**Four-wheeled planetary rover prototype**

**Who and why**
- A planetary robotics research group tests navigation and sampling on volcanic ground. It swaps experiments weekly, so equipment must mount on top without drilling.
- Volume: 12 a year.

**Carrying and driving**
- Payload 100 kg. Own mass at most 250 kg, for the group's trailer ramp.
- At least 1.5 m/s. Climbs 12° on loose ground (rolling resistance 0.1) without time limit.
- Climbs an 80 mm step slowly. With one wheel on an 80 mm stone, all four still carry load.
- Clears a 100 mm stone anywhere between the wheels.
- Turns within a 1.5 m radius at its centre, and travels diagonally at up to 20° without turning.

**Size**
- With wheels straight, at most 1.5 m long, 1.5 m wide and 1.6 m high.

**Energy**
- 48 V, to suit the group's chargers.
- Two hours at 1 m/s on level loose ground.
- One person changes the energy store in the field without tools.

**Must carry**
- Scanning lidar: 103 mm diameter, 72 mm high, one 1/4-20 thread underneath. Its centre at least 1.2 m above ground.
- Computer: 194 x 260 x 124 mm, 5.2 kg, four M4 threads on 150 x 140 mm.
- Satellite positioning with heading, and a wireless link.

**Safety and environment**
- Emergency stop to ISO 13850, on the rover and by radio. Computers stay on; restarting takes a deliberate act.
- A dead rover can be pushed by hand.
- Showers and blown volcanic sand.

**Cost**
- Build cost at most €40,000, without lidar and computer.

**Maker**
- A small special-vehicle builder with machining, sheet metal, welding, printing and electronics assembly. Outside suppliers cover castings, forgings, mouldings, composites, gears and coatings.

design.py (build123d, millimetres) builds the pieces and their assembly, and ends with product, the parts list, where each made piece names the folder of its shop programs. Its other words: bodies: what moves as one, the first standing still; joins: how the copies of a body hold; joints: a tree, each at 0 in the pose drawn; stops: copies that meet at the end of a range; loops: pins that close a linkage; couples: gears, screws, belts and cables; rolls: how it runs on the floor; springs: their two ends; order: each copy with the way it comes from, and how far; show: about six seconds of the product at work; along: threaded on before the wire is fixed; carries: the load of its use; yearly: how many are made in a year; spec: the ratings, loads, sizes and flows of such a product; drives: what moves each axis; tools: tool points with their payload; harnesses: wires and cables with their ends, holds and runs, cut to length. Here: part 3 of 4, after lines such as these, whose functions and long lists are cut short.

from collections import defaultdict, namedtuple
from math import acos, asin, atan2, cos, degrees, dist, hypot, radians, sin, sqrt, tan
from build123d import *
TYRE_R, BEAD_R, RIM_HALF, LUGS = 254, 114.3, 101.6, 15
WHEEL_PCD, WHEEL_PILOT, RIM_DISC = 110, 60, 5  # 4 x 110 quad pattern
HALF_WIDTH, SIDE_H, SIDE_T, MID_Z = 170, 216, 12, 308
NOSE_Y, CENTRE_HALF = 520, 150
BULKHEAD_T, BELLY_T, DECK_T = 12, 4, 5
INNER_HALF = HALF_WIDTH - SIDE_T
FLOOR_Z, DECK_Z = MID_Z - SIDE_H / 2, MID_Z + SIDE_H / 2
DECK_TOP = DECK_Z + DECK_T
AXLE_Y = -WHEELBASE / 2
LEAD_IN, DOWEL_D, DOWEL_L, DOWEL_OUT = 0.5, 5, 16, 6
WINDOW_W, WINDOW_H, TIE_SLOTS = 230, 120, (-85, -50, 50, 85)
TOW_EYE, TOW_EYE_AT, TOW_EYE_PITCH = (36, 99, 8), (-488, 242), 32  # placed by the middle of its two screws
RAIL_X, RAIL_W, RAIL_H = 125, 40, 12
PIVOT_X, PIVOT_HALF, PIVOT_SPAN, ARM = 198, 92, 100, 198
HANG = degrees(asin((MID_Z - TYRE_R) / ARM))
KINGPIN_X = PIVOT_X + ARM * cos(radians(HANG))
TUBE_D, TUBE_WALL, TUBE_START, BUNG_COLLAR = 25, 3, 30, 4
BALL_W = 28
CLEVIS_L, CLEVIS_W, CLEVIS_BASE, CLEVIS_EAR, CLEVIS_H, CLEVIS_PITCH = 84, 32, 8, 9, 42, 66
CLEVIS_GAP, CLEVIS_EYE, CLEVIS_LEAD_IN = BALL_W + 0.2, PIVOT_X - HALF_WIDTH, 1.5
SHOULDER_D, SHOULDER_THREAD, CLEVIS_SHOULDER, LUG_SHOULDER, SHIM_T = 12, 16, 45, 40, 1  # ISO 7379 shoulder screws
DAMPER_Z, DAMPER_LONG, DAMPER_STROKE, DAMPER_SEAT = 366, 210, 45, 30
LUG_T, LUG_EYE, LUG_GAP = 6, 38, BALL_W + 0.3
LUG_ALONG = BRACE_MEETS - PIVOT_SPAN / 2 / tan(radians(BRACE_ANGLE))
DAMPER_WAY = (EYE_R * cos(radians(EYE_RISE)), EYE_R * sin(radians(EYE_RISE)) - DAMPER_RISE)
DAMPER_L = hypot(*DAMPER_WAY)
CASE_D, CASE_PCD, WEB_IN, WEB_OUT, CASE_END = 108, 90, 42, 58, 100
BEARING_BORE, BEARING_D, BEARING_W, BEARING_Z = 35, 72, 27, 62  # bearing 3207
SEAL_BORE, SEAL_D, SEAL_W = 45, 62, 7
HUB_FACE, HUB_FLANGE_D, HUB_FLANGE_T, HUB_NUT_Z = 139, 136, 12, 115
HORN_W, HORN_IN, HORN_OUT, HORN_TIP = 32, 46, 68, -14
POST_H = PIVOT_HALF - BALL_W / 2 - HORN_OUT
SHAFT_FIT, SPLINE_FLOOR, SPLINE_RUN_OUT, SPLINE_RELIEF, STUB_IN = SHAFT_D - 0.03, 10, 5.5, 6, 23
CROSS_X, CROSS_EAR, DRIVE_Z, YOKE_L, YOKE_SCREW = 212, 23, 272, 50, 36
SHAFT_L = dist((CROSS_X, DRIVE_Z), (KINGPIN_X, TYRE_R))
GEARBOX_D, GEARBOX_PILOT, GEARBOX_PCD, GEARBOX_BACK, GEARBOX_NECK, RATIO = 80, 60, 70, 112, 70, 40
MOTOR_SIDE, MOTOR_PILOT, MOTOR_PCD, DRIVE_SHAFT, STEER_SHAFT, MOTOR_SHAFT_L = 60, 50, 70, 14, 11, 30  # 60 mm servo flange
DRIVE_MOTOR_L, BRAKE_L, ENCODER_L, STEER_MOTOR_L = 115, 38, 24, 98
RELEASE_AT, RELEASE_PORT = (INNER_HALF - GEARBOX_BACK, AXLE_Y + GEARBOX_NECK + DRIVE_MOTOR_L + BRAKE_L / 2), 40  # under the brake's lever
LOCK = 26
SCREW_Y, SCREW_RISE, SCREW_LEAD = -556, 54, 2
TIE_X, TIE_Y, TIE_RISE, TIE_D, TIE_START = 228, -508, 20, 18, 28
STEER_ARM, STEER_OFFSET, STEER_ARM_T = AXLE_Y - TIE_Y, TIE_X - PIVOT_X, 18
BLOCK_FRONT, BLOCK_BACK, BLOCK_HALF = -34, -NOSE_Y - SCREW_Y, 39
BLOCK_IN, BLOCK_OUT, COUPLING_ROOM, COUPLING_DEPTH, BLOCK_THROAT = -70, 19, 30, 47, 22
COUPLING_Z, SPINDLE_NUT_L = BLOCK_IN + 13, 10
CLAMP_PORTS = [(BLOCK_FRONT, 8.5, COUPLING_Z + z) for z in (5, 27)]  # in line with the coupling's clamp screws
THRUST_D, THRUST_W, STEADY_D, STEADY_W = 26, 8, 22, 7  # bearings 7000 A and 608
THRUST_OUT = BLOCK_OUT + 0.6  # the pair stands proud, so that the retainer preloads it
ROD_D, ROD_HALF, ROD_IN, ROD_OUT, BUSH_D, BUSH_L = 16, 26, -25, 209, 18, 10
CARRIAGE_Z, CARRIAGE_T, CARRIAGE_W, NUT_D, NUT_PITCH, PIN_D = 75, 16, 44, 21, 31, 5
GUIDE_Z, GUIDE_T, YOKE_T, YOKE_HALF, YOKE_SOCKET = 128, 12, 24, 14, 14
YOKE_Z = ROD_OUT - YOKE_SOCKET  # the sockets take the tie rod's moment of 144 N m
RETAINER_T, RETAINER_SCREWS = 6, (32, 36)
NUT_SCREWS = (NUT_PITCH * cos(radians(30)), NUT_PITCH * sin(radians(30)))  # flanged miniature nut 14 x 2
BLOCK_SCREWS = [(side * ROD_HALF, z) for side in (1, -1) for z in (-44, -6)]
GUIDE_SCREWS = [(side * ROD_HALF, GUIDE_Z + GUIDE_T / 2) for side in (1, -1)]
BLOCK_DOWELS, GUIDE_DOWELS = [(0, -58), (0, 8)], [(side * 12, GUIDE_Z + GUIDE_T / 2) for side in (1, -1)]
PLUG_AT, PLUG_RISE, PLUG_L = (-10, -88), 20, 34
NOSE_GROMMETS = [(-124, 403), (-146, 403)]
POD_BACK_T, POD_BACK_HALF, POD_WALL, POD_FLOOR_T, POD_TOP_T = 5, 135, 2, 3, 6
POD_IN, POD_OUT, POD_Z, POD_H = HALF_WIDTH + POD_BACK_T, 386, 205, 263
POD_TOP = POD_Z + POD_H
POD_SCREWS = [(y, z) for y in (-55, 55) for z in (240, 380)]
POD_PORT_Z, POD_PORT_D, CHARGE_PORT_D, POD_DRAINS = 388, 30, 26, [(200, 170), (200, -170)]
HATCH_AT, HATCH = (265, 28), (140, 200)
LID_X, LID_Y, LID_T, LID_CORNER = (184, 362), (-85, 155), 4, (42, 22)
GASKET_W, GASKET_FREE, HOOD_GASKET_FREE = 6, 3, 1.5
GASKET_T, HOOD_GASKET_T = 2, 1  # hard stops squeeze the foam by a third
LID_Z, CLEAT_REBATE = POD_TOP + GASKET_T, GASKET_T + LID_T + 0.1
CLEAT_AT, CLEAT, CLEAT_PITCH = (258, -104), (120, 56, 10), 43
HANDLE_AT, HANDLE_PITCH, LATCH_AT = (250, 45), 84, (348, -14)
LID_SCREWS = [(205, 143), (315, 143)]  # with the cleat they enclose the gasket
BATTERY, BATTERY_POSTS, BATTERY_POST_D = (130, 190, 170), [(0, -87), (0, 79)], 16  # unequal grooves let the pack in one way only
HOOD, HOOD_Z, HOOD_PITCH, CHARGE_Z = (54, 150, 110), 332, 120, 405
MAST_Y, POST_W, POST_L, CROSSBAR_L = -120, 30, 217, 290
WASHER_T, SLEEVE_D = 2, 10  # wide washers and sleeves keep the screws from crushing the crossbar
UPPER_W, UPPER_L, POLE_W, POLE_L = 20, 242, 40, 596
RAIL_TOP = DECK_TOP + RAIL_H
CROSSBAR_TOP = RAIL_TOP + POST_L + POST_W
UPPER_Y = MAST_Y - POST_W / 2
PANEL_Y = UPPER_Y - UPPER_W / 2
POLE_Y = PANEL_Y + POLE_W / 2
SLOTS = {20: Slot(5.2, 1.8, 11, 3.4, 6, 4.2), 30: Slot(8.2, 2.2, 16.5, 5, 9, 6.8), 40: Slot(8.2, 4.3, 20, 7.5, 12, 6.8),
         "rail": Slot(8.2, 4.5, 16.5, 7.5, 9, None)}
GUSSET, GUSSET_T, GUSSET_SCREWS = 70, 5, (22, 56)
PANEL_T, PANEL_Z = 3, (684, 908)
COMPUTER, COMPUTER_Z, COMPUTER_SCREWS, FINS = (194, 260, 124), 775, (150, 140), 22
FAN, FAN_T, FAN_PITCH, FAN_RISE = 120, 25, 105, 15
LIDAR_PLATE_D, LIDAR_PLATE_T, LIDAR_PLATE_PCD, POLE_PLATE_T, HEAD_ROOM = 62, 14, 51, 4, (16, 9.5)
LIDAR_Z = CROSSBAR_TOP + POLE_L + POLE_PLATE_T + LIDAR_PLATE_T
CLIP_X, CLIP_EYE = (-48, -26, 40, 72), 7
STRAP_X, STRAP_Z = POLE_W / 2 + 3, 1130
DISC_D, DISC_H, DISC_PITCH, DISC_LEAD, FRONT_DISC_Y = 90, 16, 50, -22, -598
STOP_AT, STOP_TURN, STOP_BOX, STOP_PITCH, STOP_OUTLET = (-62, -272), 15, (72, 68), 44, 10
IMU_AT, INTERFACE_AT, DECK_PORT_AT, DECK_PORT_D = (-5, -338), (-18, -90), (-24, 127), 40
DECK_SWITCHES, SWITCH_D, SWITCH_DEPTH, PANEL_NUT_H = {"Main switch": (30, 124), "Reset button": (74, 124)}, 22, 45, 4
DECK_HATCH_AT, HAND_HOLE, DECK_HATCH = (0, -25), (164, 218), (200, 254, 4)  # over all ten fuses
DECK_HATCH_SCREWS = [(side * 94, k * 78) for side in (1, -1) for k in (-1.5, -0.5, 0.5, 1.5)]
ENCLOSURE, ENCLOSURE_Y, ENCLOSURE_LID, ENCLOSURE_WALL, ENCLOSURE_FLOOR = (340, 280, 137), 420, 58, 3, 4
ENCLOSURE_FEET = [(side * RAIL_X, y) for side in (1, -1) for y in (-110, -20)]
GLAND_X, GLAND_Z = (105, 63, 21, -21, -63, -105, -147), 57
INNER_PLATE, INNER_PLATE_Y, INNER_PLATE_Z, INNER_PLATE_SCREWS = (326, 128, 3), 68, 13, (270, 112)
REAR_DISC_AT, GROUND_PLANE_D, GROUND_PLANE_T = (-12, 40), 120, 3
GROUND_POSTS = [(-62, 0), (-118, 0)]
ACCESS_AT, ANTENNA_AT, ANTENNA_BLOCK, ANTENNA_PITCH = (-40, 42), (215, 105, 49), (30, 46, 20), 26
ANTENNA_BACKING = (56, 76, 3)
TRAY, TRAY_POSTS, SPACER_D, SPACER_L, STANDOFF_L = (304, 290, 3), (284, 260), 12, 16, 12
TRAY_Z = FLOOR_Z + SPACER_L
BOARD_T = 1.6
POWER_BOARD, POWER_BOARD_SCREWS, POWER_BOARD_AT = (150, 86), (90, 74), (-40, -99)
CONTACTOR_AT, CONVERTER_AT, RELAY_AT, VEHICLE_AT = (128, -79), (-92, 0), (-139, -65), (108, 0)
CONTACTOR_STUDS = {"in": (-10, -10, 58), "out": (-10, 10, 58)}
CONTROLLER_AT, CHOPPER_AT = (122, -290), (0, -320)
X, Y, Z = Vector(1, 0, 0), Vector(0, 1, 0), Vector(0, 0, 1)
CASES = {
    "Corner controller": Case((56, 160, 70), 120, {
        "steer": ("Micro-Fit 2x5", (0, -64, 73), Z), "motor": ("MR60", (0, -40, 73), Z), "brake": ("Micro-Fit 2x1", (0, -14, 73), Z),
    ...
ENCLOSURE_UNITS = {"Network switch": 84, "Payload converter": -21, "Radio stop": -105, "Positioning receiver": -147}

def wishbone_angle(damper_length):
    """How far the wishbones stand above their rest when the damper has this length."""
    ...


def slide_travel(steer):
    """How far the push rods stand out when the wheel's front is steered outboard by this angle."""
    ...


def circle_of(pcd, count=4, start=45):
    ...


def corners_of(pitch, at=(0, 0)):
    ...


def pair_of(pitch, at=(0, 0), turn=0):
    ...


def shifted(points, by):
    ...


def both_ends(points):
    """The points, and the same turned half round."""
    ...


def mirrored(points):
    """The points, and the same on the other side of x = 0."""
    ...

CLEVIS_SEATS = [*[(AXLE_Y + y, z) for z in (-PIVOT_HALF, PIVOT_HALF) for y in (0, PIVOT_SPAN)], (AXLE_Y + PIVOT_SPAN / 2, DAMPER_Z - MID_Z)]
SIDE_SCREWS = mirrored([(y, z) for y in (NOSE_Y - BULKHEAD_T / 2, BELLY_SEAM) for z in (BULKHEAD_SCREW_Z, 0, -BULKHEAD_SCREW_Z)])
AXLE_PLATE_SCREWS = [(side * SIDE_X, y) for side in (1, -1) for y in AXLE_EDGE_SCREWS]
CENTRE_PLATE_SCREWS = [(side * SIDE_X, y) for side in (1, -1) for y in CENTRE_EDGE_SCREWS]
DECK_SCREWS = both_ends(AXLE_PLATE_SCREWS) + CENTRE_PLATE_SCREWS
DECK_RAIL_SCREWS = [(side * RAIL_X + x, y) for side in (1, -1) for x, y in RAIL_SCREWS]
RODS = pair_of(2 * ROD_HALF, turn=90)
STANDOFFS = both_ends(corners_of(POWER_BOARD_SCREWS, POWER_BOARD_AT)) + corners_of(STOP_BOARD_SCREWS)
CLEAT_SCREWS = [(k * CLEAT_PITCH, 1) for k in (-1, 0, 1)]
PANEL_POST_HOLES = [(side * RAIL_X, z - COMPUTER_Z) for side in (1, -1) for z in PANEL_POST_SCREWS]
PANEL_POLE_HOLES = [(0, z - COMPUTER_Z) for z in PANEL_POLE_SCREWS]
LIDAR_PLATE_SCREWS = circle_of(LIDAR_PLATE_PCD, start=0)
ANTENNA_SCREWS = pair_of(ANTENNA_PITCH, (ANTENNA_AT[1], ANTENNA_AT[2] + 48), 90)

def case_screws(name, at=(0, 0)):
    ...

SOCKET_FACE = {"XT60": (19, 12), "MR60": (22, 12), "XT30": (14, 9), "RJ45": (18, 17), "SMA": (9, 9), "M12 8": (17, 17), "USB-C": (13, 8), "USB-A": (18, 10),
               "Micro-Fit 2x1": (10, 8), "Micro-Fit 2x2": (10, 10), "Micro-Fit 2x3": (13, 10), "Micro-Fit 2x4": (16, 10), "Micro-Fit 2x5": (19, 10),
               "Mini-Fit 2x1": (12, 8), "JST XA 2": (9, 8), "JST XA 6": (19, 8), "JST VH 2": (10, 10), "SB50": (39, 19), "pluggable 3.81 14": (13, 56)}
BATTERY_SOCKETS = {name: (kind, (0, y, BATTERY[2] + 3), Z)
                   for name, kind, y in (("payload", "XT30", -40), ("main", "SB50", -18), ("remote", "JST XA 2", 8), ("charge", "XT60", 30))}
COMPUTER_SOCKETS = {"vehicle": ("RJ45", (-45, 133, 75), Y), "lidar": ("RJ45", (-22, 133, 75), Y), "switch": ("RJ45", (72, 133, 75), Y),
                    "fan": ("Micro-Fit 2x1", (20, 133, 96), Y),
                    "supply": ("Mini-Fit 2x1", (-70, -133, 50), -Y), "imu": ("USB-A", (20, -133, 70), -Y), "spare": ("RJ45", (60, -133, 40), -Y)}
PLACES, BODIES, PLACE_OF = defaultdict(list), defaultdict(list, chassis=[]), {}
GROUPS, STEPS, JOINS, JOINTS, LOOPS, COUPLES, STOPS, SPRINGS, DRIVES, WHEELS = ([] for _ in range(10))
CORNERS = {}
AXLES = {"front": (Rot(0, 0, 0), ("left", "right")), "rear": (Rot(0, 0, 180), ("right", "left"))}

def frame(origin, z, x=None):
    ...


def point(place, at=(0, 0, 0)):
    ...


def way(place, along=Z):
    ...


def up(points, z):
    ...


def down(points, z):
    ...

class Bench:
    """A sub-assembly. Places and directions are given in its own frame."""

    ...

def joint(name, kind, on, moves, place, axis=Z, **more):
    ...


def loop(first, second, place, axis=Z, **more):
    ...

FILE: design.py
class Corner:
    """One wheel station. The rear axle is the front one turned half round; side 1 carries the upper steering actuator."""

    def __init__(self, name, axle, side):
        self.name, self.axle, self.side = name, axle, side
        self.outboard = X * side
        self.kingpin = frame((side * KINGPIN_X, AXLE_Y, TYRE_R), self.outboard, Y)
        self.actuator = frame((0, SCREW_Y, MID_Z + side * SCREW_RISE), self.outboard, Y)
        self.gearbox = frame((side * INNER_HALF, AXLE_Y, DRIVE_Z), self.outboard, Y)
        CORNERS[name] = self

    def __getitem__(self, part):
        return f"{self.name} {part}"

    def at_rest(self, *axes):
        return {self[axis]: 0 for axis in axes}

    def link(self, x, y, z):
        """Frame of a hanging link: x runs out along it, y to the rear."""
        return Pos(self.side * x, y, z) * Rot(0, HANG if self.side > 0 else 180 - HANG, 0)

    def steering_actuator(self):
        origin, turning, sliding = self.axle * self.actuator, self["screw"], self["slide"]
        spindle = Bench(self["spindle"], origin)
        screw, nut = spindle.unit([("Ball screw", Location(), turning), ("Ball nut", Pos(0, 0, CARRIAGE_Z), sliding)])
        spindle.put("Bearing retainer", Pos(0, 0, THRUST_OUT), -Z, 75)
        for k in (1, 2):
            spindle.bearing("Thrust bearing", Pos(0, 0, THRUST_OUT - k * THRUST_W), turning, -Z, 70, shaft=screw)
        spindle.put("Spindle nut", Pos(0, 0, THRUST_OUT - 2 * THRUST_W - SPINDLE_NUT_L), -Z, 55, turning)

        slide = Bench(self["rod pair"], origin, sliding)
        carriage = slide.put("Carriage", Pos(0, 0, CARRIAGE_Z))
        slide.many("Push rod", up(RODS, 0), travel=125)
        slide.many("Spring pin", [frame((-20, y, CARRIAGE_Z + CARRIAGE_T / 2), X) for _, y in RODS], -X, 45, press=carriage)

        guide = Bench(self["guide"], origin)
        plate = guide.put("Guide plate", Pos(0, 0, GUIDE_Z))
        guide.many("Rod bush", up(RODS, GUIDE_Z), -Z, press=plate)
        guide.bearing("Steady bearing", Pos(0, 0, GUIDE_Z), turning, -Z, 20, plate, screw)

        actuator = Bench(self["actuator"], origin)
        block = actuator.put("Steering block")
        actuator.many("Rod bush", up(RODS, BLOCK_OUT - BUSH_L), press=block)
        actuator.take(spindle, Z, 70)
        actuator.screws("Button", 5, 16, up(corners_of(RETAINER_SCREWS), THRUST_OUT + RETAINER_T))
        coupling = actuator.put("Coupling", Pos(0, 0, COUPLING_Z), -Z, 45, turning, clamp=screw)
        motor, rotor = actuator.unit([("Steering motor", Pos(0, 0, BLOCK_IN), None), ("Steering rotor", Pos(0, 0, BLOCK_IN), turning)], -Z)
        JOINS.append([coupling, rotor, "clamp"])
        actuator.screws("Cap", 5, 16, down(circle_of(MOTOR_PCD), BLOCK_IN - 6))
        actuator.many("Hole plug", [frame(at, -X) for at in CLAMP_PORTS], press=block)
        actuator.take(slide, Z, 170)
        actuator.screws("Button", 5, 16, down(corners_of(NUT_SCREWS), CARRIAGE_Z - 6), sliding)
        actuator.take(guide, Z, 90)
        actuator.put("Steering yoke", Pos(0, 0, YOKE_Z), body=sliding)
        actuator.screws("Cap", 8, 25, up(RODS, YOKE_Z + YOKE_T), sliding)

        joint(self["steering"], "slide", "chassis", sliding, origin * Pos(0, 0, CARRIAGE_Z), range=[round(slide_travel(a), 1) for a in (-LOCK, LOCK)],
              after=self.at_rest("wheel", "suspension"))
        joint(self["ball screw"], "hinge", "chassis", turning, origin * Pos(0, 0, BLOCK_OUT - THRUST_W))
        COUPLES.append({"follows": self["ball screw"], "drive": self["steering"], "ratio": -360 / SCREW_LEAD, "between": [screw, nut], "unit": True})
        # 0.64 N m on a 2 mm lead at 90 % give 1.8 kN, of which the bushes take a sixth; the controller limits the peak
        DRIVES.append({"joint": self["steering"], "by": [motor, rotor], "rated": 1500, "peak": 3000, "speed": 60, "brake": True})
        self.steering_motor = motor
        return actuator

    def fit_to_side(self, wall):
        drive = Bench(self["gearmotor"], self.axle)
        flange = frame((self.side * (INNER_HALF - GEARBOX_BACK), AXLE_Y + GEARBOX_NECK, DRIVE_Z), -Y, X)
        _, output, pinion = drive.unit([("Gearbox", self.gearbox, None), ("Gearbox output", self.gearbox, self["output"]), ("Gearbox input", flange, self["rotor"])])
        self.motor, rotor, self.brake, self.encoder = drive.unit(
            [("Drive motor", flange, None), ("Drive rotor", flange, self["rotor"]), ("Brake", flange * Pos(0, 0, -DRIVE_MOTOR_L), None),
             ("Encoder", flange * Pos(0, 0, -DRIVE_MOTOR_L - BRAKE_L), None)], Y)
        drive.screws("Cap", 5, 16, [flange * p for p in down(circle_of(MOTOR_PCD), -6)])

        wall = wall.seen_from(self.axle)
        seats = [frame((self.side * HALF_WIDTH, y, MID_Z + z), self.outboard, Y) for y, z in CLEVIS_SEATS]
        wall.many("Pivot clevis", seats)
        wall.screws("Cap", 8, 20, [base * p for base in seats for p in up(pair_of(CLEVIS_PITCH), CLEVIS_BASE)])
        eye = frame((self.side * HALF_WIDTH, *TOW_EYE_AT), self.outboard, Y * self.side)
        wall.put("Tow eye", eye)
        wall.screws("Cap", 8, 20, [eye * p for p in up(pair_of(TOW_EYE_PITCH, turn=90), TOW_EYE[2])])
        wall.take(drive, -self.outboard, 40)
        wall.screws("Cap", 6, 25, [self.gearbox * p for p in up(circle_of(GEARBOX_PCD), SIDE_T)])

        joint(self["gearbox"], "hinge", "chassis", self["output"], Pos(*point(self.axle * self.gearbox)), X)
        joint(self["motor"], "hinge", "chassis", self["rotor"], self.axle * flange)
        COUPLES.append({"follows": self["motor"], "drive": self["gearbox"], "ratio": RATIO, "between": [pinion, output], "unit": True})
        # 1.91 N m at 3000 rpm through 40:1 at 91 %; the controller limits the peak to 3.8 N m
        DRIVES.append({"joint": self["wheel"], "by": [self.motor, rotor], "rated": 69, "peak": 138, "speed": 450, "brake": True})

    def wishbone(self, level, rise):
        arm = Bench(self[f"{level} wishbone"], self.axle * self.link(PIVOT_X, AXLE_Y, MID_Z + rise), self[f"{level} arm"])
        leg = arm.put("Wishbone leg", frame((TUBE_START, 0, 0), X))
        brace = arm.put("Wishbone brace", source=Y, weld=leg)
        arm.put("Wishbone bung", frame((TUBE_START, PIVOT_SPAN, 0), X), -X, weld=brace)
        if rise < 0:
            for k in (1, -1):
                middle = frame((LUG_ALONG, PIVOT_SPAN / 2 - k * (LUG_GAP + LUG_T) / 2, 0), Y * -k * self.side, X * k)
                arm.put("Damper lug", middle * Pos(0, 0, -LUG_T / 2), Z * self.side, weld=brace)
        for y in (0, PIVOT_SPAN):
            arm.rod_end("Rod end", "Jam nut M12", frame((0, y, 0), Y, X), TUBE_START, 6, "chassis")
        arm.rod_end("Outer rod end", "Jam nut M16", frame((ARM, 0, 0), Z, -X), TUBE_START, 8, self["upright"])
        self.stand_upright("Outer rod end ball")
        return arm

    @staticmethod
    def stand_upright(piece):
        """The outer balls are turned in their eyes, to take upright bolts."""
        PLACES[piece][-1] = Pos(PLACES[piece][-1].position)

    def tie_rod(self):
        tie = Bench(self["tie"], self.axle * self.link(TIE_X, TIE_Y, MID_Z + self.side * TIE_RISE), self["tie rod"])
        tie.put("Tie rod", frame((TIE_START, 0, 0), X))
        tie.rod_end("Tie end", "Jam nut M10", frame((0, 0, 0), Y, X), TIE_START, 5, self["slide"])
        tie.rod_end("Tie end", "Jam nut M10", frame((ARM, 0, 0), Z, -X), TIE_START, 5, self["upright"])
        self.stand_upright("Tie end ball")
        return tie

    def upright(self):
        origin, fixed, turning = self.axle * self.kingpin, self["upright"], self["hub"]
        cartridge = Bench(self["hub cartridge"], origin, fixed)
        case = cartridge.put("Hub case")
        inner = cartridge.bearing("Wheel bearing", Pos(0, 0, BEARING_Z), turning, -Z, 40, case)
        cartridge.put("Lip seal", Pos(0, 0, CASE_END - 1) * Rot(180, 0, 0), Z, press=case)
        flange = Bench(self["studded hub"], origin, turning)
        hub = flange.put("Wheel hub", press=inner)
        flange.many("Wheel stud", down(circle_of(WHEEL_PCD), HUB_FACE - HUB_FLANGE_T), press=hub)
        cartridge.take(flange, Z, 45)

        upright = Bench(self["knuckle"], origin, fixed)
        body = upright.put("Upright")
        upright.put("Lip seal", Pos(0, 0, BEARING_Z - SEAL_W - 2), press=body)
        upright.put("Stub axle", travel=50, body=turning)
        upright.take(cartridge, Z, 90)
        upright.screws("Cap", 8, 35, down(circle_of(CASE_PCD), WEB_IN))
        upright.put("Axle washer", Pos(0, 0, HUB_NUT_Z), body=turning)
        upright.put("Lock nut M16", Pos(0, 0, HUB_NUT_Z + 3), body=turning)
        return upright

    def damper(self):
        top = frame((self.side * PIVOT_X, AXLE_Y + PIVOT_SPAN / 2, DAMPER_Z), (self.side * DAMPER_WAY[0], 0, DAMPER_WAY[1]), Y)
        foot = Pos(0, 0, DAMPER_L) * Rot(180, 0, 0)
        damper = Bench(self["coil-over"], self.axle * top, self["damper"])
        body, rod = damper.unit([("Damper body", Location(), None), ("Damper rod", foot, self["piston"])])
        spring = damper.put("Spring", Pos(0, 0, DAMPER_SEAT), travel=190)
        retainer = damper.put("Spring retainer", foot, Y, body=self["piston"])
        for k in (1, -1):
            damper.unit([("Damper bush", frame((0, 0, z), X * k), on) for z, on in ((0, "chassis"), (DAMPER_L, self["lower arm"]))])
        joint(self["damper eye"], "hinge", "chassis", self["damper"], damper.origin, X)
        joint(self["damper stroke"], "slide", self["damper"], self["piston"], damper.origin * Pos(0, 0, 100))
        loop(self["piston"], self["lower arm"], damper.origin * foot, X)
        SPRINGS.append({"copy": spring, "from": [self["damper"], point(damper.origin, (0, 0, DAMPER_SEAT))],
                        "to": [self["piston"], point(damper.origin, (0, 0, DAMPER_L - DAMPER_SEAT))]})
        STOPS.extend({"joint": self["suspension"], "at": at, "between": [rod, body]} for at in TRAVEL)
        self.spring_seat = [spring, retainer]
        return damper

    def running_gear(self):
        rover, out = Bench(origin=self.axle), self.outboard

        def pivot_bolt(at, head, grip=CLEVIS_GAP + 2 * CLEVIS_EAR, piece="Pivot screw", body=None, bolt_from=Y * 140):
            """The ground shoulder lies in both ears and ends 1.2 short of the nut, which draws them on to the ball."""
            rover.put(piece, frame(at + head * grip / 2, head), travel=round(grip + SHOULDER_THREAD), body=body)
            rover.then(bolt_from)
            rover.put("Pivot nut", frame(at - head * grip / 2, -head, Z), travel=SHOULDER_THREAD, body=body)

        tie = self.tie_rod()
        rover.take(tie, out)
        rover.screws("Cap", 10, 45, [frame((self.side * TIE_X, TIE_Y + BALL_W / 2, MID_Z + self.side * TIE_RISE), Y)], self["slide"])

        inner = frame((self.side * CROSS_X, AXLE_Y, DRIVE_Z), -out, Y)
        line = (self.kingpin.position - inner.position).normalized()
        shaft = frame(inner.position, line, Y.cross(line))
        rover.unit([("Hub yoke", inner, self["output"]), ("Cross", inner, self["inner cross"]), ("Spline yoke", shaft, self["spline"]),
                    ("Shaft boot", shaft, self["spline"]), *[("Boot clamp", shaft * Pos(0, 0, z), self["spline"]) for z in (47, 80.5)],
                    ("Sleeve yoke", shaft * Pos(0, 0, SHAFT_L) * Rot(0, 180, 0), self["sleeve"]),
                    ("Cross", self.kingpin, self["outer cross"]), ("Hub yoke", self.kingpin, self["hub"])], out)
        grubs = [frame((k * (SHAFT_FIT / 2 + 8), 0, YOKE_SCREW), X * k) for k in (1, -1)]
        for grub in grubs:
            rover.put("Set screw", inner * grub, travel=20, body=self["output"])

        damper_top = Vector(self.side * PIVOT_X, AXLE_Y + PIVOT_SPAN / 2, DAMPER_Z)
        rover.take(self.damper(), out, 30)
        rover.then(out * 100 + Y * 50)
        pivot_bolt(damper_top, Y)
        rover.then(out * 150)
        lower, upper = (self.axle * Pos(self.side * PIVOT_X, AXLE_Y, MID_Z + rise) for rise in (-PIVOT_HALF, PIVOT_HALF))
        centre = self.axle * Pos(self.kingpin.position)
        joint(self["suspension"], "hinge", "chassis", self["lower arm"], lower, Y * -self.side, range=TRAVEL, after=self.at_rest("wheel", "steering"),
              holds_by=self.spring_seat)
        joint(self["upper pivot"], "hinge", "chassis", self["upper arm"], upper, Y * -self.side)
        joint(self["kingpin"], "ball", self["lower arm"], self["upright"], centre * Pos(0, 0, -PIVOT_HALF))
        loop(self["upper arm"], self["upright"], centre * Pos(0, 0, PIVOT_HALF), type="ball")
        joint(self["wheel"], "hinge", self["upright"], self["hub"], Pos(*point(self.axle * self.kingpin, (0, 0, BEARING_Z + BEARING_W / 2))), X,
              after={axis: 0 for corner in CORNERS.values() for axis in corner.at_rest("steering", "suspension")})

        joint(self["tie end"], "ball", self["slide"], self["tie rod"], tie.origin, X)
        loop(self["tie rod"], self["upright"], tie.origin * Pos(ARM, 0, 0), type="ball")

        joint(self["inner joint a"], "hinge", self["output"], self["inner cross"], self.axle * inner, Y)
        joint(self["inner joint b"], "hinge", self["inner cross"], self["spline"], self.axle * inner, X)
        joint(self["plunge"], "slide", self["spline"], self["sleeve"], self.axle * shaft * Pos(0, 0, 100))
        joint(self["outer joint"], "hinge", self["hub"], self["outer cross"], self.axle * self.kingpin, Y)
        for ear in (CROSS_EAR, -CROSS_EAR):
            loop(self["sleeve"], self["outer cross"], self.axle * self.kingpin * Pos(ear, 0, 0), X)

        for level, rise in (("lower", -PIVOT_HALF), ("upper", PIVOT_HALF)):
            rover.take(self.wishbone(level, rise), out)
            pivot_bolt(Vector(self.side * PIVOT_X, AXLE_Y, MID_Z + rise), -Y, bolt_from=Z * rise)
            pivot_bolt(Vector(self.side * PIVOT_X, AXLE_Y + PIVOT_SPAN, MID_Z + rise), Y)
        damper_foot = damper_top + Vector(self.side * DAMPER_WAY[0], 0, DAMPER_WAY[1])
        rover.put("Shim ring", frame(damper_foot + Y * (LUG_GAP / 2 + LUG_T), Y), travel=10, body=self["lower arm"])
        pivot_bolt(damper_foot + Y * SHIM_T / 2, Y, LUG_GAP + 2 * LUG_T + SHIM_T, "Damper screw", self["lower arm"])

        rover.take(self.upright(), out, 70)
        for grub in grubs:
            rover.put("Set screw", self.kingpin * grub, travel=40, body=self["hub"])
            rover.then(Z * 60)
        for k in (1, -1):
            seat = self.kingpin * frame((0, k * HORN_OUT, 0), Y * k)
            rover.put("Ball post", seat, out, 20, self["upright"])
            rover.screws("Cap", 12, 60, [seat * Pos(0, 0, POST_H + BALL_W)], self["upright"])
        rover.screws("Cap", 10, 45, [self.kingpin * frame((-STEER_ARM, TIE_RISE + BALL_W / 2, STEER_OFFSET), Y)], self["upright"])

    def wheel(self):
        hub = Bench(origin=self.axle * self.kingpin, body=self["hub"])
        middle = Pos(0, 0, HUB_FACE + RIM_DISC / 2)
        tread = hub.origin.inverse() * frame(point(hub.origin * middle), -X, -Y)  # all treads point the same way
        _, tyre = hub.unit([("Rim", middle, None), ("Tyre", tread, None)], travel=160)
        hub.many("Wheel nut", up(circle_of(WHEEL_PCD), HUB_FACE + RIM_DISC), travel=22)
        WHEELS.append([self["wheel"], tyre])


def nose_unit(end, axle, corners):
    nose = Bench(f"{end} nose", axle)
    face = frame((0, BULKHEAD_T - NOSE_Y, MID_Z), -Y, X)
    plate = nose.put("Nose plate", face)
    grommets = nose.many("Nose grommet", [face * Pos(x, z - MID_Z, 0) for x, z in NOSE_GROMMETS], Y, press=plate)
    for corner, grommet in zip(corners, grommets):
        corner.grommet = grommet
        nose.many("Dowel", [corner.actuator * frame((BLOCK_BACK - DOWEL_OUT, y, z), X) for y, z in BLOCK_DOWELS + GUIDE_DOWELS], -Y, press=plate)
        nose.take(corner.steering_actuator(), -Y)
        for d, points in ((8, BLOCK_SCREWS), (6, GUIDE_SCREWS)):
            nose.screws("Cap", d, 25, [corner.actuator * frame((BLOCK_BACK + BULKHEAD_T, y, z), X) for y, z in points])
    return nose


def side_wall(hand, side):
    wall = Bench(f"{hand} wall")
    wall.put("Side plate", frame((side * INNER_HALF, 0, MID_Z), X * side, Y * side))
    for end in AXLES:
        CORNERS[f"{end} {hand}"].fit_to_side(wall)
    return wall


def fit_chassis(rover):
    def side_screws(side):
        rover.screws("Button", 6, 25, [frame((side * HALF_WIDTH, y, MID_Z + z), X * side) for y, z in SIDE_SCREWS])

    pairs = {end: [Corner(f"{end} {hand}", axle, side) for hand, side in zip(hands, (1, -1))] for end, (axle, hands) in AXLES.items()}
    rover.take(side_wall("left", 1))
    for end, (axle, _) in AXLES.items():
        half = rover.seen_from(axle)
        half.take(nose_unit(end, axle, pairs[end]), -Y)
        bulkhead = half.put("Bulkhead", frame((0, -CENTRE_HALF, MID_Z), -Y, X), Z, SIDE_H + 10)
        for corner in pairs[end]:
            corner.bulkhead = bulkhead
    side_screws(1)
    rover.take(side_wall("right", -1), -X, INNER_HALF + 20)
    side_screws(-1)
    for end, (axle, _) in AXLES.items():
        belly, half = Bench(f"{end} belly", axle), rover.seen_from(axle)
        plate = belly.put("Axle belly", Pos(0, 0, FLOOR_Z - BELLY_T))
        belly.many("Belly plug", up(mirrored([RELEASE_AT]), FLOOR_Z - BELLY_T), -Z, press=plate)
        mount_case(belly, "Brake chopper", CHOPPER_AT, FLOOR_Z, BELLY_T)
        for corner in pairs[end]:
            corner.controller = mount_case(belly, "Corner controller", (corner.side * CONTROLLER_AT[0], CONTROLLER_AT[1]), FLOOR_Z, BELLY_T)
        half.take(belly, -Z, 90)
        half.screws("Button", 6, 16, down(AXLE_PLATE_SCREWS, FLOOR_Z - BELLY_T))
    rover.put("Centre belly", Pos(0, 0, FLOOR_Z - BELLY_T), -Z)
    rover.screws("Button", 6, 16, down(CENTRE_PLATE_SCREWS, FLOOR_Z - BELLY_T))
    rover.many("Spacer", up(corners_of(TRAY_POSTS), FLOOR_Z), travel=220)
    rover.screws("Button", 4, 10, down(corners_of(TRAY_POSTS), FLOOR_Z - BELLY_T))

def mount_case(bench, name, at, z, plate, travel=40, turn=0):
    place = Pos(*at, z) * Rot(0, 0, turn)
    case = bench.put(name, place, travel=travel)
    bench.screws("Button", 4, 10 if plate < 5 else 12, [place * p for p in down(case_screws(name), -plate)])
    return case


def electronics_tray():
    tray = Bench("electronics tray", Pos(0, 0, TRAY_Z))
    plate = tray.put("Tray")
    tray.many("Standoff", up(STANDOFFS, 0), -Z, press=plate)  # self-clinching; their heads are not drawn
    tray.many("Power board", [Rot(0, 0, turn) * Pos(*POWER_BOARD_AT, STANDOFF_L) for turn in (0, 180)])
    tray.put("Stop board", Pos(0, 0, STANDOFF_L))
    tray.screws("Button", 4, 10, up(STANDOFFS, STANDOFF_L + BOARD_T))
    for at, turn in zip(both_ends([CONTACTOR_AT]), (0, 180)):
        mount_case(tray, "Contactor", at, TRAY[2], TRAY[2], turn=turn)
    mount_case(tray, "Vehicle controller", VEHICLE_AT, TRAY[2], TRAY[2])
    mount_case(tray, "Logic converter", CONVERTER_AT, TRAY[2], TRAY[2])
    mount_case(tray, "Safety relay", RELAY_AT, TRAY[2], TRAY[2])
    return tray


def fit_pod(rover, name, side):
    def flat(z, thickness):
        return Pos(0, 0, z) if side > 0 else Pos(0, 0, z + thickness) * Rot(0, 180, 0)

    def on_plan(at, z):
        return Pos(side * at[0], at[1], z)

    out, pod = X * side, Bench(f"{name} pod")
    wall = pod.put("Pod wall", Pos(0, 0, POD_Z) * Rot(0, 0, 90 - 90 * side))
    floor = pod.put("Pod floor", flat(POD_Z, POD_FLOOR_T), -Z, weld=wall)
    top = pod.put("Pod top", flat(POD_TOP - POD_TOP_T, POD_TOP_T), Z, weld=wall)
    back = pod.put("Pod back", frame((side * (HALF_WIDTH + POD_BACK_T / 2) - POD_BACK_T / 2, 0, 0), X, Y), -out, weld=wall)
    JOINS.extend([back, plate, "weld"] for plate in (floor, top))
    pod.put("Port grommet", frame((side * HALF_WIDTH, 0, POD_PORT_Z), out), -out, press=back)
    pod.put("Wall grommet", frame((side * POD_OUT, 0, CHARGE_Z), -out), out, press=wall)
    hood = Bench(f"{name} hood", frame((side * POD_OUT, 0, HOOD_Z + HOOD[2] / 2), out, Y * side))
    shell = hood.put("Charge hood")
    hood.many("Insert", down(pair_of(HOOD_PITCH), 0), press=shell)
    hood.put("Hood gasket", Pos(0, 0, HOOD_GASKET_T - HOOD_GASKET_FREE), -Z, glue=shell)
    hood.put("Charge inlet", frame((0, HOOD[2] / 2, HOOD[0] / 2 - 2), Y, X), travel=50, snap=shell)
    pod.take(hood, out)
    pod.screws("Button", 4, 10, [hood.origin * p for p in down(pair_of(HOOD_PITCH), -POD_WALL)], travel=80)
    pod.then(Z * 100)

    rover.take(pod, out)
    rover.screws("Button", 8, 16, [frame((side * POD_IN, y, z), out) for y, z in POD_SCREWS], travel=80)
    rover.then(Z * 260)
    seat = on_plan(HATCH_AT, POD_Z + POD_FLOOR_T)
    rover.many("Battery post", [seat * p for p in up(BATTERY_POSTS, 0)], travel=POD_H)
    rover.screws("Button", 6, 16, [seat * p for p in down(BATTERY_POSTS, -POD_FLOOR_T)])
    rover.put("Battery", seat, travel=270)
    rover.many("Battery screw", [seat * p for p in up(BATTERY_POSTS, BATTERY[2])], travel=100)

    def close():
        rover.put("Lid gasket", on_plan(HATCH_AT, POD_TOP), glue=top)
        rover.many("Gasket stop", [on_plan(at, POD_TOP) for at in (LATCH_AT, *LID_SCREWS)], glue=top)
        rover.put("Lid cleat", on_plan(CLEAT_AT, POD_TOP))
        rover.screws("Cap", 5, 16, [on_plan(CLEAT_AT, POD_TOP) * p for p in up(CLEAT_SCREWS, CLEAT[2])])
        lid = Bench(f"{name} lid")
        lid.put("Pod lid", flat(LID_Z, LID_T))
        lid.put("Lid handle", on_plan(HANDLE_AT, LID_Z + LID_T))
        lid.screws("Button", 4, 10, [on_plan(HANDLE_AT, LID_Z) * p for p in down(pair_of(HANDLE_PITCH), 0)])
        rover.take(lid, Y, 20)
        rover.put("Wing screw", on_plan(LATCH_AT, LID_Z + LID_T))
        rover.many("Lid screw", [on_plan(at, LID_Z + LID_T) for at in LID_SCREWS])
    return close


def deck():
    top = Bench("deck", Pos(0, 0, DECK_Z))
    plate = top.put("Deck")
    top.many("Deck rail", up(pair_of(2 * RAIL_X), DECK_T))
    top.screws("Cap", 5, 16, down(DECK_RAIL_SCREWS, 0))
    top.put("Cable entry", Pos(*DECK_PORT_AT, DECK_T), snap=plate)
    top.put("Disc antenna", Pos(0, FRONT_DISC_Y, DECK_T))
    box = Pos(*STOP_AT, DECK_T) * Rot(0, 0, STOP_TURN)
    top.unit([(piece, box, None) for piece in ("Stop base", "Stop cover", "Stop button")])
    top.screws("Button", 4, 12, down(pair_of(DISC_PITCH, (0, FRONT_DISC_Y)) + pair_of(STOP_PITCH, STOP_AT, STOP_TURN), 0))
    mount_case(top, "Inertial sensor", IMU_AT, DECK_T, DECK_T)
    for name, at in DECK_SWITCHES.items():
        top.put(name, Pos(*at, DECK_T), travel=SWITCH_DEPTH + 5)
        top.many("Panel nut", down([at], 0), travel=SWITCH_DEPTH)
    top.put("Hatch gasket", Pos(*DECK_HATCH_AT, DECK_T), glue=plate)
    top.many("Gasket stop", up(shifted(DECK_HATCH_SCREWS, DECK_HATCH_AT), DECK_T), glue=plate)
    return top


def fit_hatch(rover):
    hatch = Bench("hatch", Pos(0, 0, DECK_TOP + GASKET_T))
    hatch.put("Deck hatch")
    hatch.put("Lidar interface", Pos(*INTERFACE_AT, DECK_HATCH[2]))  # bedded in sealant
    hatch.sealed_screws(4, 12, down(case_screws("Lidar interface", INTERFACE_AT), 0))
    rover.take(hatch)
    rover.seen_from(hatch.origin).sealed_screws(4, 12, up(shifted(DECK_HATCH_SCREWS, DECK_HATCH_AT), DECK_HATCH[2]))


def mast():
    tower, underside, front = Bench("mast"), CROSSBAR_TOP - POST_W, MAST_Y - POST_W
    crossbar = tower.put("Mast crossbar", frame((0, MAST_Y, underside + POST_W / 2), X, -Z))
    tower.many("Cable clip", [frame((x, MAST_Y + POST_W, underside + POST_W / 2), Y, X) for x in CLIP_X], snap=crossbar)
    cores = pair_of(2 * RAIL_X, (0, MAST_Y + POST_W / 2))
    tower.many("Crush sleeve", up([(0, POLE_Y), *cores], underside))
    tower.many("Upper post", up(pair_of(2 * RAIL_X, (0, UPPER_Y)), CROSSBAR_TOP))
    tower.screws("Cap", 5, 35, down(pair_of(2 * RAIL_X, (0, UPPER_Y)), underside + SLOTS[POST_W].depth))
    tower.put("Lidar pole", Pos(0, POLE_Y, CROSSBAR_TOP))
    tower.many("Wide washer", down([(0, POLE_Y)], underside))
    tower.screws("Cap", 8, 50, down([(0, POLE_Y)], underside - WASHER_T))
    tower.many("Mast post", up(pair_of(2 * RAIL_X, (0, MAST_Y)), RAIL_TOP), -Z)
    tower.many("Wide washer", up(cores, CROSSBAR_TOP))
    tower.screws("Cap", 8, 50, up(cores, CROSSBAR_TOP + WASHER_T))
    slots = [frame((side * RAIL_X, front, RAIL_TOP + z), -Y, Z) for side in (1, -1) for z in GUSSET_SCREWS]
    tower.many("T-nut 30", slots, -Z, 70)
    tower.many("Gusset", up(pair_of(2 * RAIL_X, (0, front)), RAIL_TOP), -Y)
    tower.screws("Button", 6, 12, [slot * Pos(0, 0, GUSSET_T) for slot in slots])
    return tower


def fit_mast(rover):
    feet = [(side * RAIL_X, MAST_Y - POST_W - y) for side in (1, -1) for y in GUSSET_SCREWS]
    rover.many("T-nut rail", [p * Rot(0, 0, 90) for p in up(feet, RAIL_TOP)], -Y, 460)
    rover.take(mast())
    rover.screws("Button", 6, 12, up(feet, RAIL_TOP + GUSSET_T))
    panel = Bench(origin=frame((0, PANEL_Y, COMPUTER_Z), -Y, X))
    panel.many("T-nut 20", [p * Rot(0, 0, 90) for p in up(PANEL_POST_HOLES, 0)], Y, 240)
    panel.many("T-nut 40", [p * Rot(0, 0, 90) for p in up(PANEL_POLE_HOLES, 0)], Y, 590)
    panel.put("Computer plate")
    panel.screws("Button", 4, 8, up(PANEL_POST_HOLES, PANEL_T))
    panel.screws("Button", 6, 12, up(PANEL_POLE_HOLES, PANEL_T))
    panel.put("Computer", Pos(0, 0, PANEL_T))
    panel.screws("Button", 4, 10, down(corners_of(COMPUTER_SCREWS), 0))
    fan = Pos(0, FAN_RISE, PANEL_T + COMPUTER[2] + 1)
    panel.put("Fan", fan)
    panel.put("Fan guard", fan * Pos(0, 0, FAN_T))
    panel.screws("Button", 4, 35, [fan * p for p in up(corners_of((FAN_PITCH, FAN_PITCH)), FAN_T + 1.8)])
    rover.put("Strap", Pos(0, POLE_Y, STRAP_Z), travel=180, tie="Lidar pole-1")
    head = Bench(origin=Pos(0, POLE_Y, CROSSBAR_TOP + POLE_L))
    head.put("Pole plate")
    head.screws("Button", 8, 20, [Pos(0, 0, POLE_PLATE_T)])
    lidar = Bench("lidar", Pos(0, POLE_Y, LIDAR_Z))
    lidar.unit([(piece, Location(), None) for piece in ("Lidar base", "Lidar window", "Lidar cap")])
    lidar.put("Lidar plate", Pos(0, 0, -LIDAR_PLATE_T), -Z)
    lidar.many("Lidar screw", down([(0, 0)], HEAD_ROOM[1] - LIDAR_PLATE_T))
    head.take(lidar)
    for at in LIDAR_PLATE_SCREWS:
        head.screws("Button", 4, 12, down([at], 0))
        head.then(Vector(at) * 3)


def fit_enclosure(rover):
    origin, wall_x = Pos(0, ENCLOSURE_Y, RAIL_TOP), ENCLOSURE[0] / 2
    inside = Bench("radio plate", origin * Pos(0, INNER_PLATE_Y, INNER_PLATE_Z))
    inside.put("Enclosure plate")
    for name, x in ENCLOSURE_UNITS.items():
        mount_case(inside, name, (x, 0), INNER_PLATE[2], INNER_PLATE[2])

    box = Bench("enclosure", origin)
    shell = box.put("Enclosure")
    *entries, coax_entry = [frame((x, -ENCLOSURE[1] / 2, GLAND_Z), -Y) for x in GLAND_X]
    box.many("Cable gland", entries)
    box.put("Coax gland", coax_entry)
    box.many("Gland nut", [frame((x, ENCLOSURE_WALL - ENCLOSURE[1] / 2, GLAND_Z), Y) for x in GLAND_X], travel=10)
    side = frame((wall_x, *ACCESS_AT), X, -Z)
    box.put("Access point", side)
    box.sealed_screws(4, 10, [side * p for p in down(case_screws("Access point"), -ENCLOSURE_WALL)])
    mount = frame((wall_x, ANTENNA_AT[1], (ANTENNA_SCREWS[0][1] + ANTENNA_SCREWS[1][1]) / 2), X, Y)
    behind = ENCLOSURE_WALL + ANTENNA_BACKING[2]
    box.put("Antenna block", mount)  # bedded in sealant
    box.put("Antenna backing", mount * Pos(0, 0, -behind), -X)
    JOINS.append([*box.unit([(piece, Pos(*ANTENNA_AT), None) for piece in ("Rod antenna base", "Rod antenna")], X), "glue"])
    box.screws("Cap", 5, 35, [frame((wall_x - behind, y, z), -X) for y, z in ANTENNA_SCREWS])
    box.take(inside, -Y, 100)
    box.then(Z * 140)
    box.screws("Button", 4, 12, up(corners_of(INNER_PLATE_SCREWS, (0, INNER_PLATE_Y)), INNER_PLATE_Z + INNER_PLATE[2]))

    rover.many("T-nut rail", [origin * p * Rot(0, 0, 90) for p in up(ENCLOSURE_FEET, 0)], Y, 320)
    rover.take(box)
    rover.sealed_screws(6, 12, [origin * p for p in up(ENCLOSURE_FEET, ENCLOSURE_FLOOR)])

    lid = Bench("enclosure lid", origin * Pos(0, 0, ENCLOSURE[2]))
    cover = lid.put("Enclosure lid", snap=shell)  # four latches close it on the maker's gasket, which is not drawn
    roof = Pos(*REAR_DISC_AT, ENCLOSURE_LID)
    lid.many("Lid grommet", [roof * p for p in down([(0, DISC_LEAD)], 0)], Z, press=cover)
    lid.many("Spacer", [roof * p for p in up(GROUND_POSTS, 0)])
    lid.sealed_screws(4, 10, [roof * p for p in down(GROUND_POSTS, -ENCLOSURE_WALL)])
    aerial = Bench("rear antenna", lid.origin * roof * Pos(0, 0, SPACER_L))
    aerial.put("Ground plane")
    aerial.put("Disc antenna", Pos(0, 0, GROUND_PLANE_T))
    aerial.screws("Button", 4, 10, down(pair_of(DISC_PITCH), 0))
    lid.take(aerial)
    lid.screws("Button", 4, 10, [roof * p for p in up(GROUND_POSTS, SPACER_L + GROUND_PLANE_T)])
    return lid


def build_rover():
    rover = Bench()
    fit_chassis(rover)
    rover.take(electronics_tray(), Z, 210)
    rover.screws("Button", 4, 10, up(corners_of(TRAY_POSTS), TRAY_Z + TRAY[2]))
    for corner in CORNERS.values():
        corner.running_gear()
    pod_lids = [fit_pod(rover, "left", 1), fit_pod(rover, "right", -1)]
    for corner in CORNERS.values():
        rise = radians(55 if corner.side > 0 else 20)
        seat = point(corner.actuator, (-MOTOR_SIDE / 2, *PLUG_AT))
        corner.plug = Bench(origin=corner.axle).put("Steering plug", frame(seat, -Y, (-cos(rise), 0, sin(rise))), press=corner.steering_motor)
    rover.take(deck())
    rover.screws("Button", 6, 16, up(DECK_SCREWS, DECK_TOP))
    fit_hatch(rover)
    fit_mast(rover)
    rover.take(fit_enclosure(rover))
    for close in pod_lids:
        close()
    for corner in CORNERS.values():
        corner.wheel()


TRAVEL = [round(wishbone_angle(length), 2) for length in (DAMPER_LONG, DAMPER_LONG - DAMPER_STROKE)]
build_rover()


# ---------------------------------------------------------------- wiring
#
# Supply rails; the main switch turns all of them off, through the remote input of each battery's protection board
#   48 V drive, front: left battery, 41 A at rated load, 60 A fuse; front power board; front contactor; a 30 A fuse for each corner controller,
#       which draws 19 A and limits itself to 20 A; a 15 A fuse for the brake chopper, which burns what the battery won't take back.
#   48 V drive, rear: the same from the right battery.
#   24 V logic, 4.7 A of 8 A: logic converter, fed by both power boards ahead of the contactors through 5 A fuses. On the stop board
#       a 5 A fuse feeds the eight brakes (3.2 A), and a 3 A fuse safety relay, coils, radio stop and all controllers' logic (1.5 A).
#   24 V payload, 12 A: payload converter, fed by both batteries through 10 A fuses; feeds computer and network switch.
# Loads
#   Drive motor (15 A; 30 A for the peak torque, up to half speed), brake (24 V 0.4 A) and encoder: channel 1 of the corner controller.
#   Steering motor (4 A), its brake and encoder: channel 2, by the grey hybrid cable. Corner controllers: CAN through the stop board.
#   Fan, inertial sensor and lidar interface (PoE+): from the computer. Access point and positioning receiver: over Ethernet from the switch.
# Stop: button and radio stop lie in series in both channels of the safety relay, which the vehicle controller's watchdog output feeds.
#   Its three outputs break the supply of all eight spring brakes, the first torque-off input of every drive, and the second with both contactors.
#   It closes again only on a push of the reset button, and only if the mirror contacts show both contactors open.
#   Each power board then charges its drives through 47 ohms, and closes its contactor when they are within 3 V of the battery, after 0.3 s.

HARNESSES = []
SOCKETS = {"Battery": BATTERY_SOCKETS, "Computer": COMPUTER_SOCKETS, **{name: case.sockets for name, case in CASES.items()}}
FREE_LENGTHS = {  # from end to hold to end
    "motor": [215], "brake": [235], "encoder": [240], "upper steering cable": [115, 450], "supply 1": [205, 215], "bus 1": [240, 260],
    "lower steering cable": [385, 325], "supply 2": [195, 215], "bus 2": [240, 265], "contactor coil": [255], "power control": [175],
    "battery lead": [380, 145], "battery return": [135], "contactor in": [95], "contactor out": [95],
    "front logic feed": [115], "rear logic feed": [255], "chopper": [175, 175], "charge lead": [175], "logic supply": [90], "controller bus": [100],
    "safety relay": [240], "stop button": [565, 300], "radio stop": [170, 225, 300], "reset button": [245], "vehicle network": [400, 360, 255],
    "left payload feed": [405, 200, 170], "right payload feed": [380, 1025, 170], "left remote": [390], "right remote": [425],
    "computer supply": [540, 170], "computer network": [400, 470, 155], "radio network": [290, 155], "rod antenna": [65], "switch supply": [90],
    "receiver network": [290], "front antenna": [360, 310, 695, 165], "rear antenna": [20.5, 205], "fan": [120], "inertial sensor": [385],
    "lidar network": [400, 300], "lidar": [225, 200, 225, 265, 485, 315], "service lead": [135, 235, 315, 180],
}
ALIKE = "not needed: like plugs here have the same pins and voltage, and may change places"
TIE_Z = MID_Z + WINDOW_H / 2 + 5
BUS_PLUGS = {"front left": "J9", "front right": "J10", "rear right": "J11", "rear left": "J12"}


def lead(copy, at, out, by="lead", **more):
    place = PLACE_OF[copy]
    return {"on": copy, "by": by, "at": point(place, at), "out": way(place, out), "row": way(place, Y if out.X else X), **more}


def socket(copy, name, **more):
    kind, at, out = SOCKETS[copy.rsplit("-", 1)[0]][name]
    along_x, along_y = SOCKET_FACE[kind]
    return lead(copy, at, out, kind, **({"row": way(PLACE_OF[copy], Y)} if along_y > along_x else {}), **more)


def header(board, ref, **more):
    return {"board": board, "ref": ref, **more}


def held(copy, at, along=Z, **more):
    return {"by": copy, "at": point(PLACE_OF[copy], at), "along": way(PLACE_OF[copy], along), **more}


def harness(name, after, first, route, last, cores=(), cable=None, cover=None, owner="", place=Location(), **more):
    """One cable or bundle between two units. The route lists points and holds; cores are (net, pin, pin, wire, amps)."""
    lengths, holds = iter(FREE_LENGTHS.get(name, [0] * 9)), {}
    via = ["a", next(lengths)]
    for stop in route:
        if isinstance(stop, dict):
            holds[f"hold {len(holds) + 1}"] = stop
            via += [f"hold {len(holds)}", next(lengths)]
        else:
            via.append(point(place, stop))
    entry = {"name": f"{owner} {name}".strip(), "after": after, "ends": {"a": first, "b": last}, "holds": holds,
             "runs": [{"via": via + ["b"], **({"cover": cover} if cover else {}), **more}]}
    if cable:
        entry["cables"] = [{"kind": cable[0], "d": cable[1], "from": "a", "to": "b", "cores": [[net, str(a), str(b), *rest] for net, a, b, *rest in cores]}]
    else:
        entry["wires"] = [[net, f"a.{a}", f"b.{b}", *rest] for net, a, b, *rest in cores]
    HARNESSES.append(entry)


def branch(name, end, net, pin, wire, amps):
    """One more wire of the last harness, which leaves it at its last hold."""
    entry = HARNESSES[-1]
    entry["ends"]["c"] = end
    entry["runs"].append({"via": [list(entry["holds"])[-1], *FREE_LENGTHS.get(name, [0]), "c"]})
    entry["wires"].append([net, f"a.{pin}", "c.1", wire, amps])


def pin_to_pin(nets, colours, amps, size="", first=1):
    return [(net, pin, pin, f"{size} {colour}".strip(), amps) for pin, (net, colour) in enumerate(zip(nets.split(), colours.split()), first)]


def supply_pair(net, amps, size=""):
    return pin_to_pin(f"GND {net}", "black red", amps, size)


def wire_corner(corner, board):
    """The controller's leads are long enough to unplug with the belly plate let down 90 mm."""
    side, controller, level = corner.side, corner.controller, "upper" if corner.side > 0 else "lower"
    here = {"owner": corner.name, "place": corner.axle}

    def tie(x, bundle):
        return {"tie": corner.bulkhead, "at": point(corner.axle, (side * x, -CENTRE_HALF - BULKHEAD_T - bundle / 2, TIE_Z)), "along": [1, 0, 0]}

    for name, unit, along, arch, cores in (
            ("motor", corner.motor, -30, (84, -328, 392), pin_to_pin("U V W", "red yellow black", 15, "AWG14 silicone")),
            ("brake", corner.brake, -10, (84, -268, 392), pin_to_pin("BRAKE+ BRAKE-", "red black", 0.4, "AWG22")),
            ("encoder", corner.encoder, -10, (84, -236, 392), pin_to_pin("+5V 0V CLK+ CLK- DATA+ DATA-", "red black green yellow blue white", 0.1, "AWG26"))):
        harness(name, controller, lead(unit, (0, MOTOR_SIDE / 2 + 6, along), Y), [(side * arch[0], *arch[1:])], socket(controller, name), cores,
                cover="braid" if name == "motor" else "twisted", **here)

    x, z = NOSE_GROMMETS[side < 0]
    sweep_across = [(x + 4, -597, z - 5)] if side > 0 else [(-52, -614, 288), (-113, -614, 305), (-147, -622, 353), (x, -596, z - 6)]
    plug = {**lead(corner.plug, (PLUG_L, 0, PLUG_RISE), X, "M17 9"), "on": corner.steering_motor, "drawn": corner.plug}
    grommet = held(corner.grommet, (0, 0, BULKHEAD_T / 2))
    inside = [(-90, -450, 395), (60, -390, 385), (115, -358, 345)] if side > 0 else [(-138, -430, 398), (-124, -362, 350)]
    harness(f"{level} steering cable", corner.plug, plug, [*sweep_across, (x, -560, z), grommet, *inside], socket(controller, "steer", fitted_in_place=True),
            [*pin_to_pin("U V W", "brown black grey", 4), *pin_to_pin("BRAKE+ BRAKE- +5V 0V DATA+ DATA-", "white pink red blue green yellow", 0.4, first=4)],
            ("9x0.5 grey hybrid cable", 7.4), **here)  # the six signal cores are thinner screened pairs

    output = 1 if side > 0 else 2
    harness(f"supply {output}", "@electronics tray", header(board, f"J{output + 4}", keyed=ALIKE),
            [(8, -95, 310) if side > 0 else (-41, -95, 315), (side * 52, -160, 346), tie(TIE_SLOTS[3], 10), (side * 122, -200, 355)],
            socket(controller, "supply"), supply_pair(f"OUT{output}", 20, "AWG12 silicone"), **here)
    harness(f"bus {output}", "@electronics tray", header("Stop board-1", BUS_PLUGS[corner.name], keyed=ALIKE),
            [(side * 22, -55, 330), (side * 22, -152, 356), tie(TIE_SLOTS[2], 7), (side * 84, -180, 392), (side * 108, -235, 365)], socket(controller, "bus"),
            [*pin_to_pin("CAN_H CAN_L STO COILS +24V", "yellow green orange violet red", 0.1, "AWG24"),
             *pin_to_pin("BRAKES GND GND", "white black black", 0.8, "AWG20", first=6)], cover="twisted", **here)


def wire_half(number, end, hand):
    """One battery with its power board and contactor; the second half is the first turned half round."""
    side, board, contactor, battery = 3 - 2 * number, f"Power board-{number}", f"Contactor-{number}", f"Battery-{number}"
    turned, tray, heavy = AXLES[end][0], "Safety relay-1", "10 mm2 silicone"

    def lug(ref):
        return header(board, ref, by="ring M5", out=way(turned, X))

    for name, corner in CORNERS.items():
        if end in name:
            wire_corner(corner, board)
    breakout = {"tie": f"Bulkhead-{number}", "at": point(turned, (WINDOW_W / 2 + 5, 6.5 - CENTRE_HALF, MID_Z)), "along": [0, 0, -1]}
    harness("battery lead", battery, socket(battery, "main"),
            [(240, side * 8, 442), (200, side * 5, 400), (168, side * 4, POD_PORT_Z - 3), (128, -25, 385), (120, -120, 372), breakout],
            lug("J1"), [("BAT", 1, 1, f"{heavy} red", 43)], owner=hand, place=turned)
    branch("battery return", lug("J2"), "GND", 2, f"{heavy} black", 43)
    for stud, ref, net, colour in (("in", "J3", "BAT", "red"), ("out", "J4", "MOT", "orange")):
        harness(f"contactor {stud}", tray, lug(ref), [], lead(contactor, CONTACTOR_STUDS[stud], -X, "ring M5", row=[0, 0, 1]),
                [(net, 1, 1, f"{heavy} {colour}", 40)], owner=end)
    harness("contactor coil", tray, header(board, "J10"), [(10, -125, 300), (110, -100, 325)], socket(contactor, "coil"),
            pin_to_pin("COIL GND MIRROR_IN MIRROR_OUT", "violet black grey grey", 0.2, "AWG22"), cover="twisted", owner=end, place=turned)
    mirrors = ("RUN_A>MIRROR_IN FRONT_OPEN>MIRROR_OUT", "FRONT_OPEN>MIRROR_IN BOTH_OPEN>MIRROR_OUT")[number - 1]
    harness("power control", tray, header("Stop board-1", f"J{number + 3}", keyed=ALIKE), [(-40, -45, 285), (-95, -56, 285)], header(board, "J9"),
            pin_to_pin(f"COILS GND {mirrors}", "violet black grey grey", 0.2, "AWG22"), cover="twisted", owner=end, place=turned)
    harness(f"{end} logic feed", tray, header(board, "J8"), [(-87, -58, 300)] if side > 0 else [(65, 56, 298), (-70, 50, 298)],
            socket("Logic converter-1", end, keyed=ALIKE), supply_pair("LOGIC", 3, "AWG18 silicone"))
    sill = {"tie": f"Bulkhead-{number}", "at": point(turned, (0, -CENTRE_HALF - BULKHEAD_T - 3, 2 * MID_Z - TIE_Z)), "along": [1, 0, 0]}
    harness("chopper", "@electronics tray", header(board, "J7"), [(-54, -105, 290), (-30, -160, 262), sill, (22, -185, 222), (4, -230, 215)],
            lead(f"Brake chopper-{number}", (0, CASES["Brake chopper"].size[1] / 2, 15), Y), supply_pair("DUMP", 12, "AWG16 silicone"), owner=end, place=turned)
    harness("charge lead", battery, lead(f"Charge inlet-{number}", (0, 15, CHARGE_Z - HOOD_Z - HOOD[2]), Y),
            [(side * 360, 3, CHARGE_Z + 2), (side * 295, 45, 425)], socket(battery, "charge"), supply_pair("CHARGE", 10, "AWG16 silicone"), owner=hand)
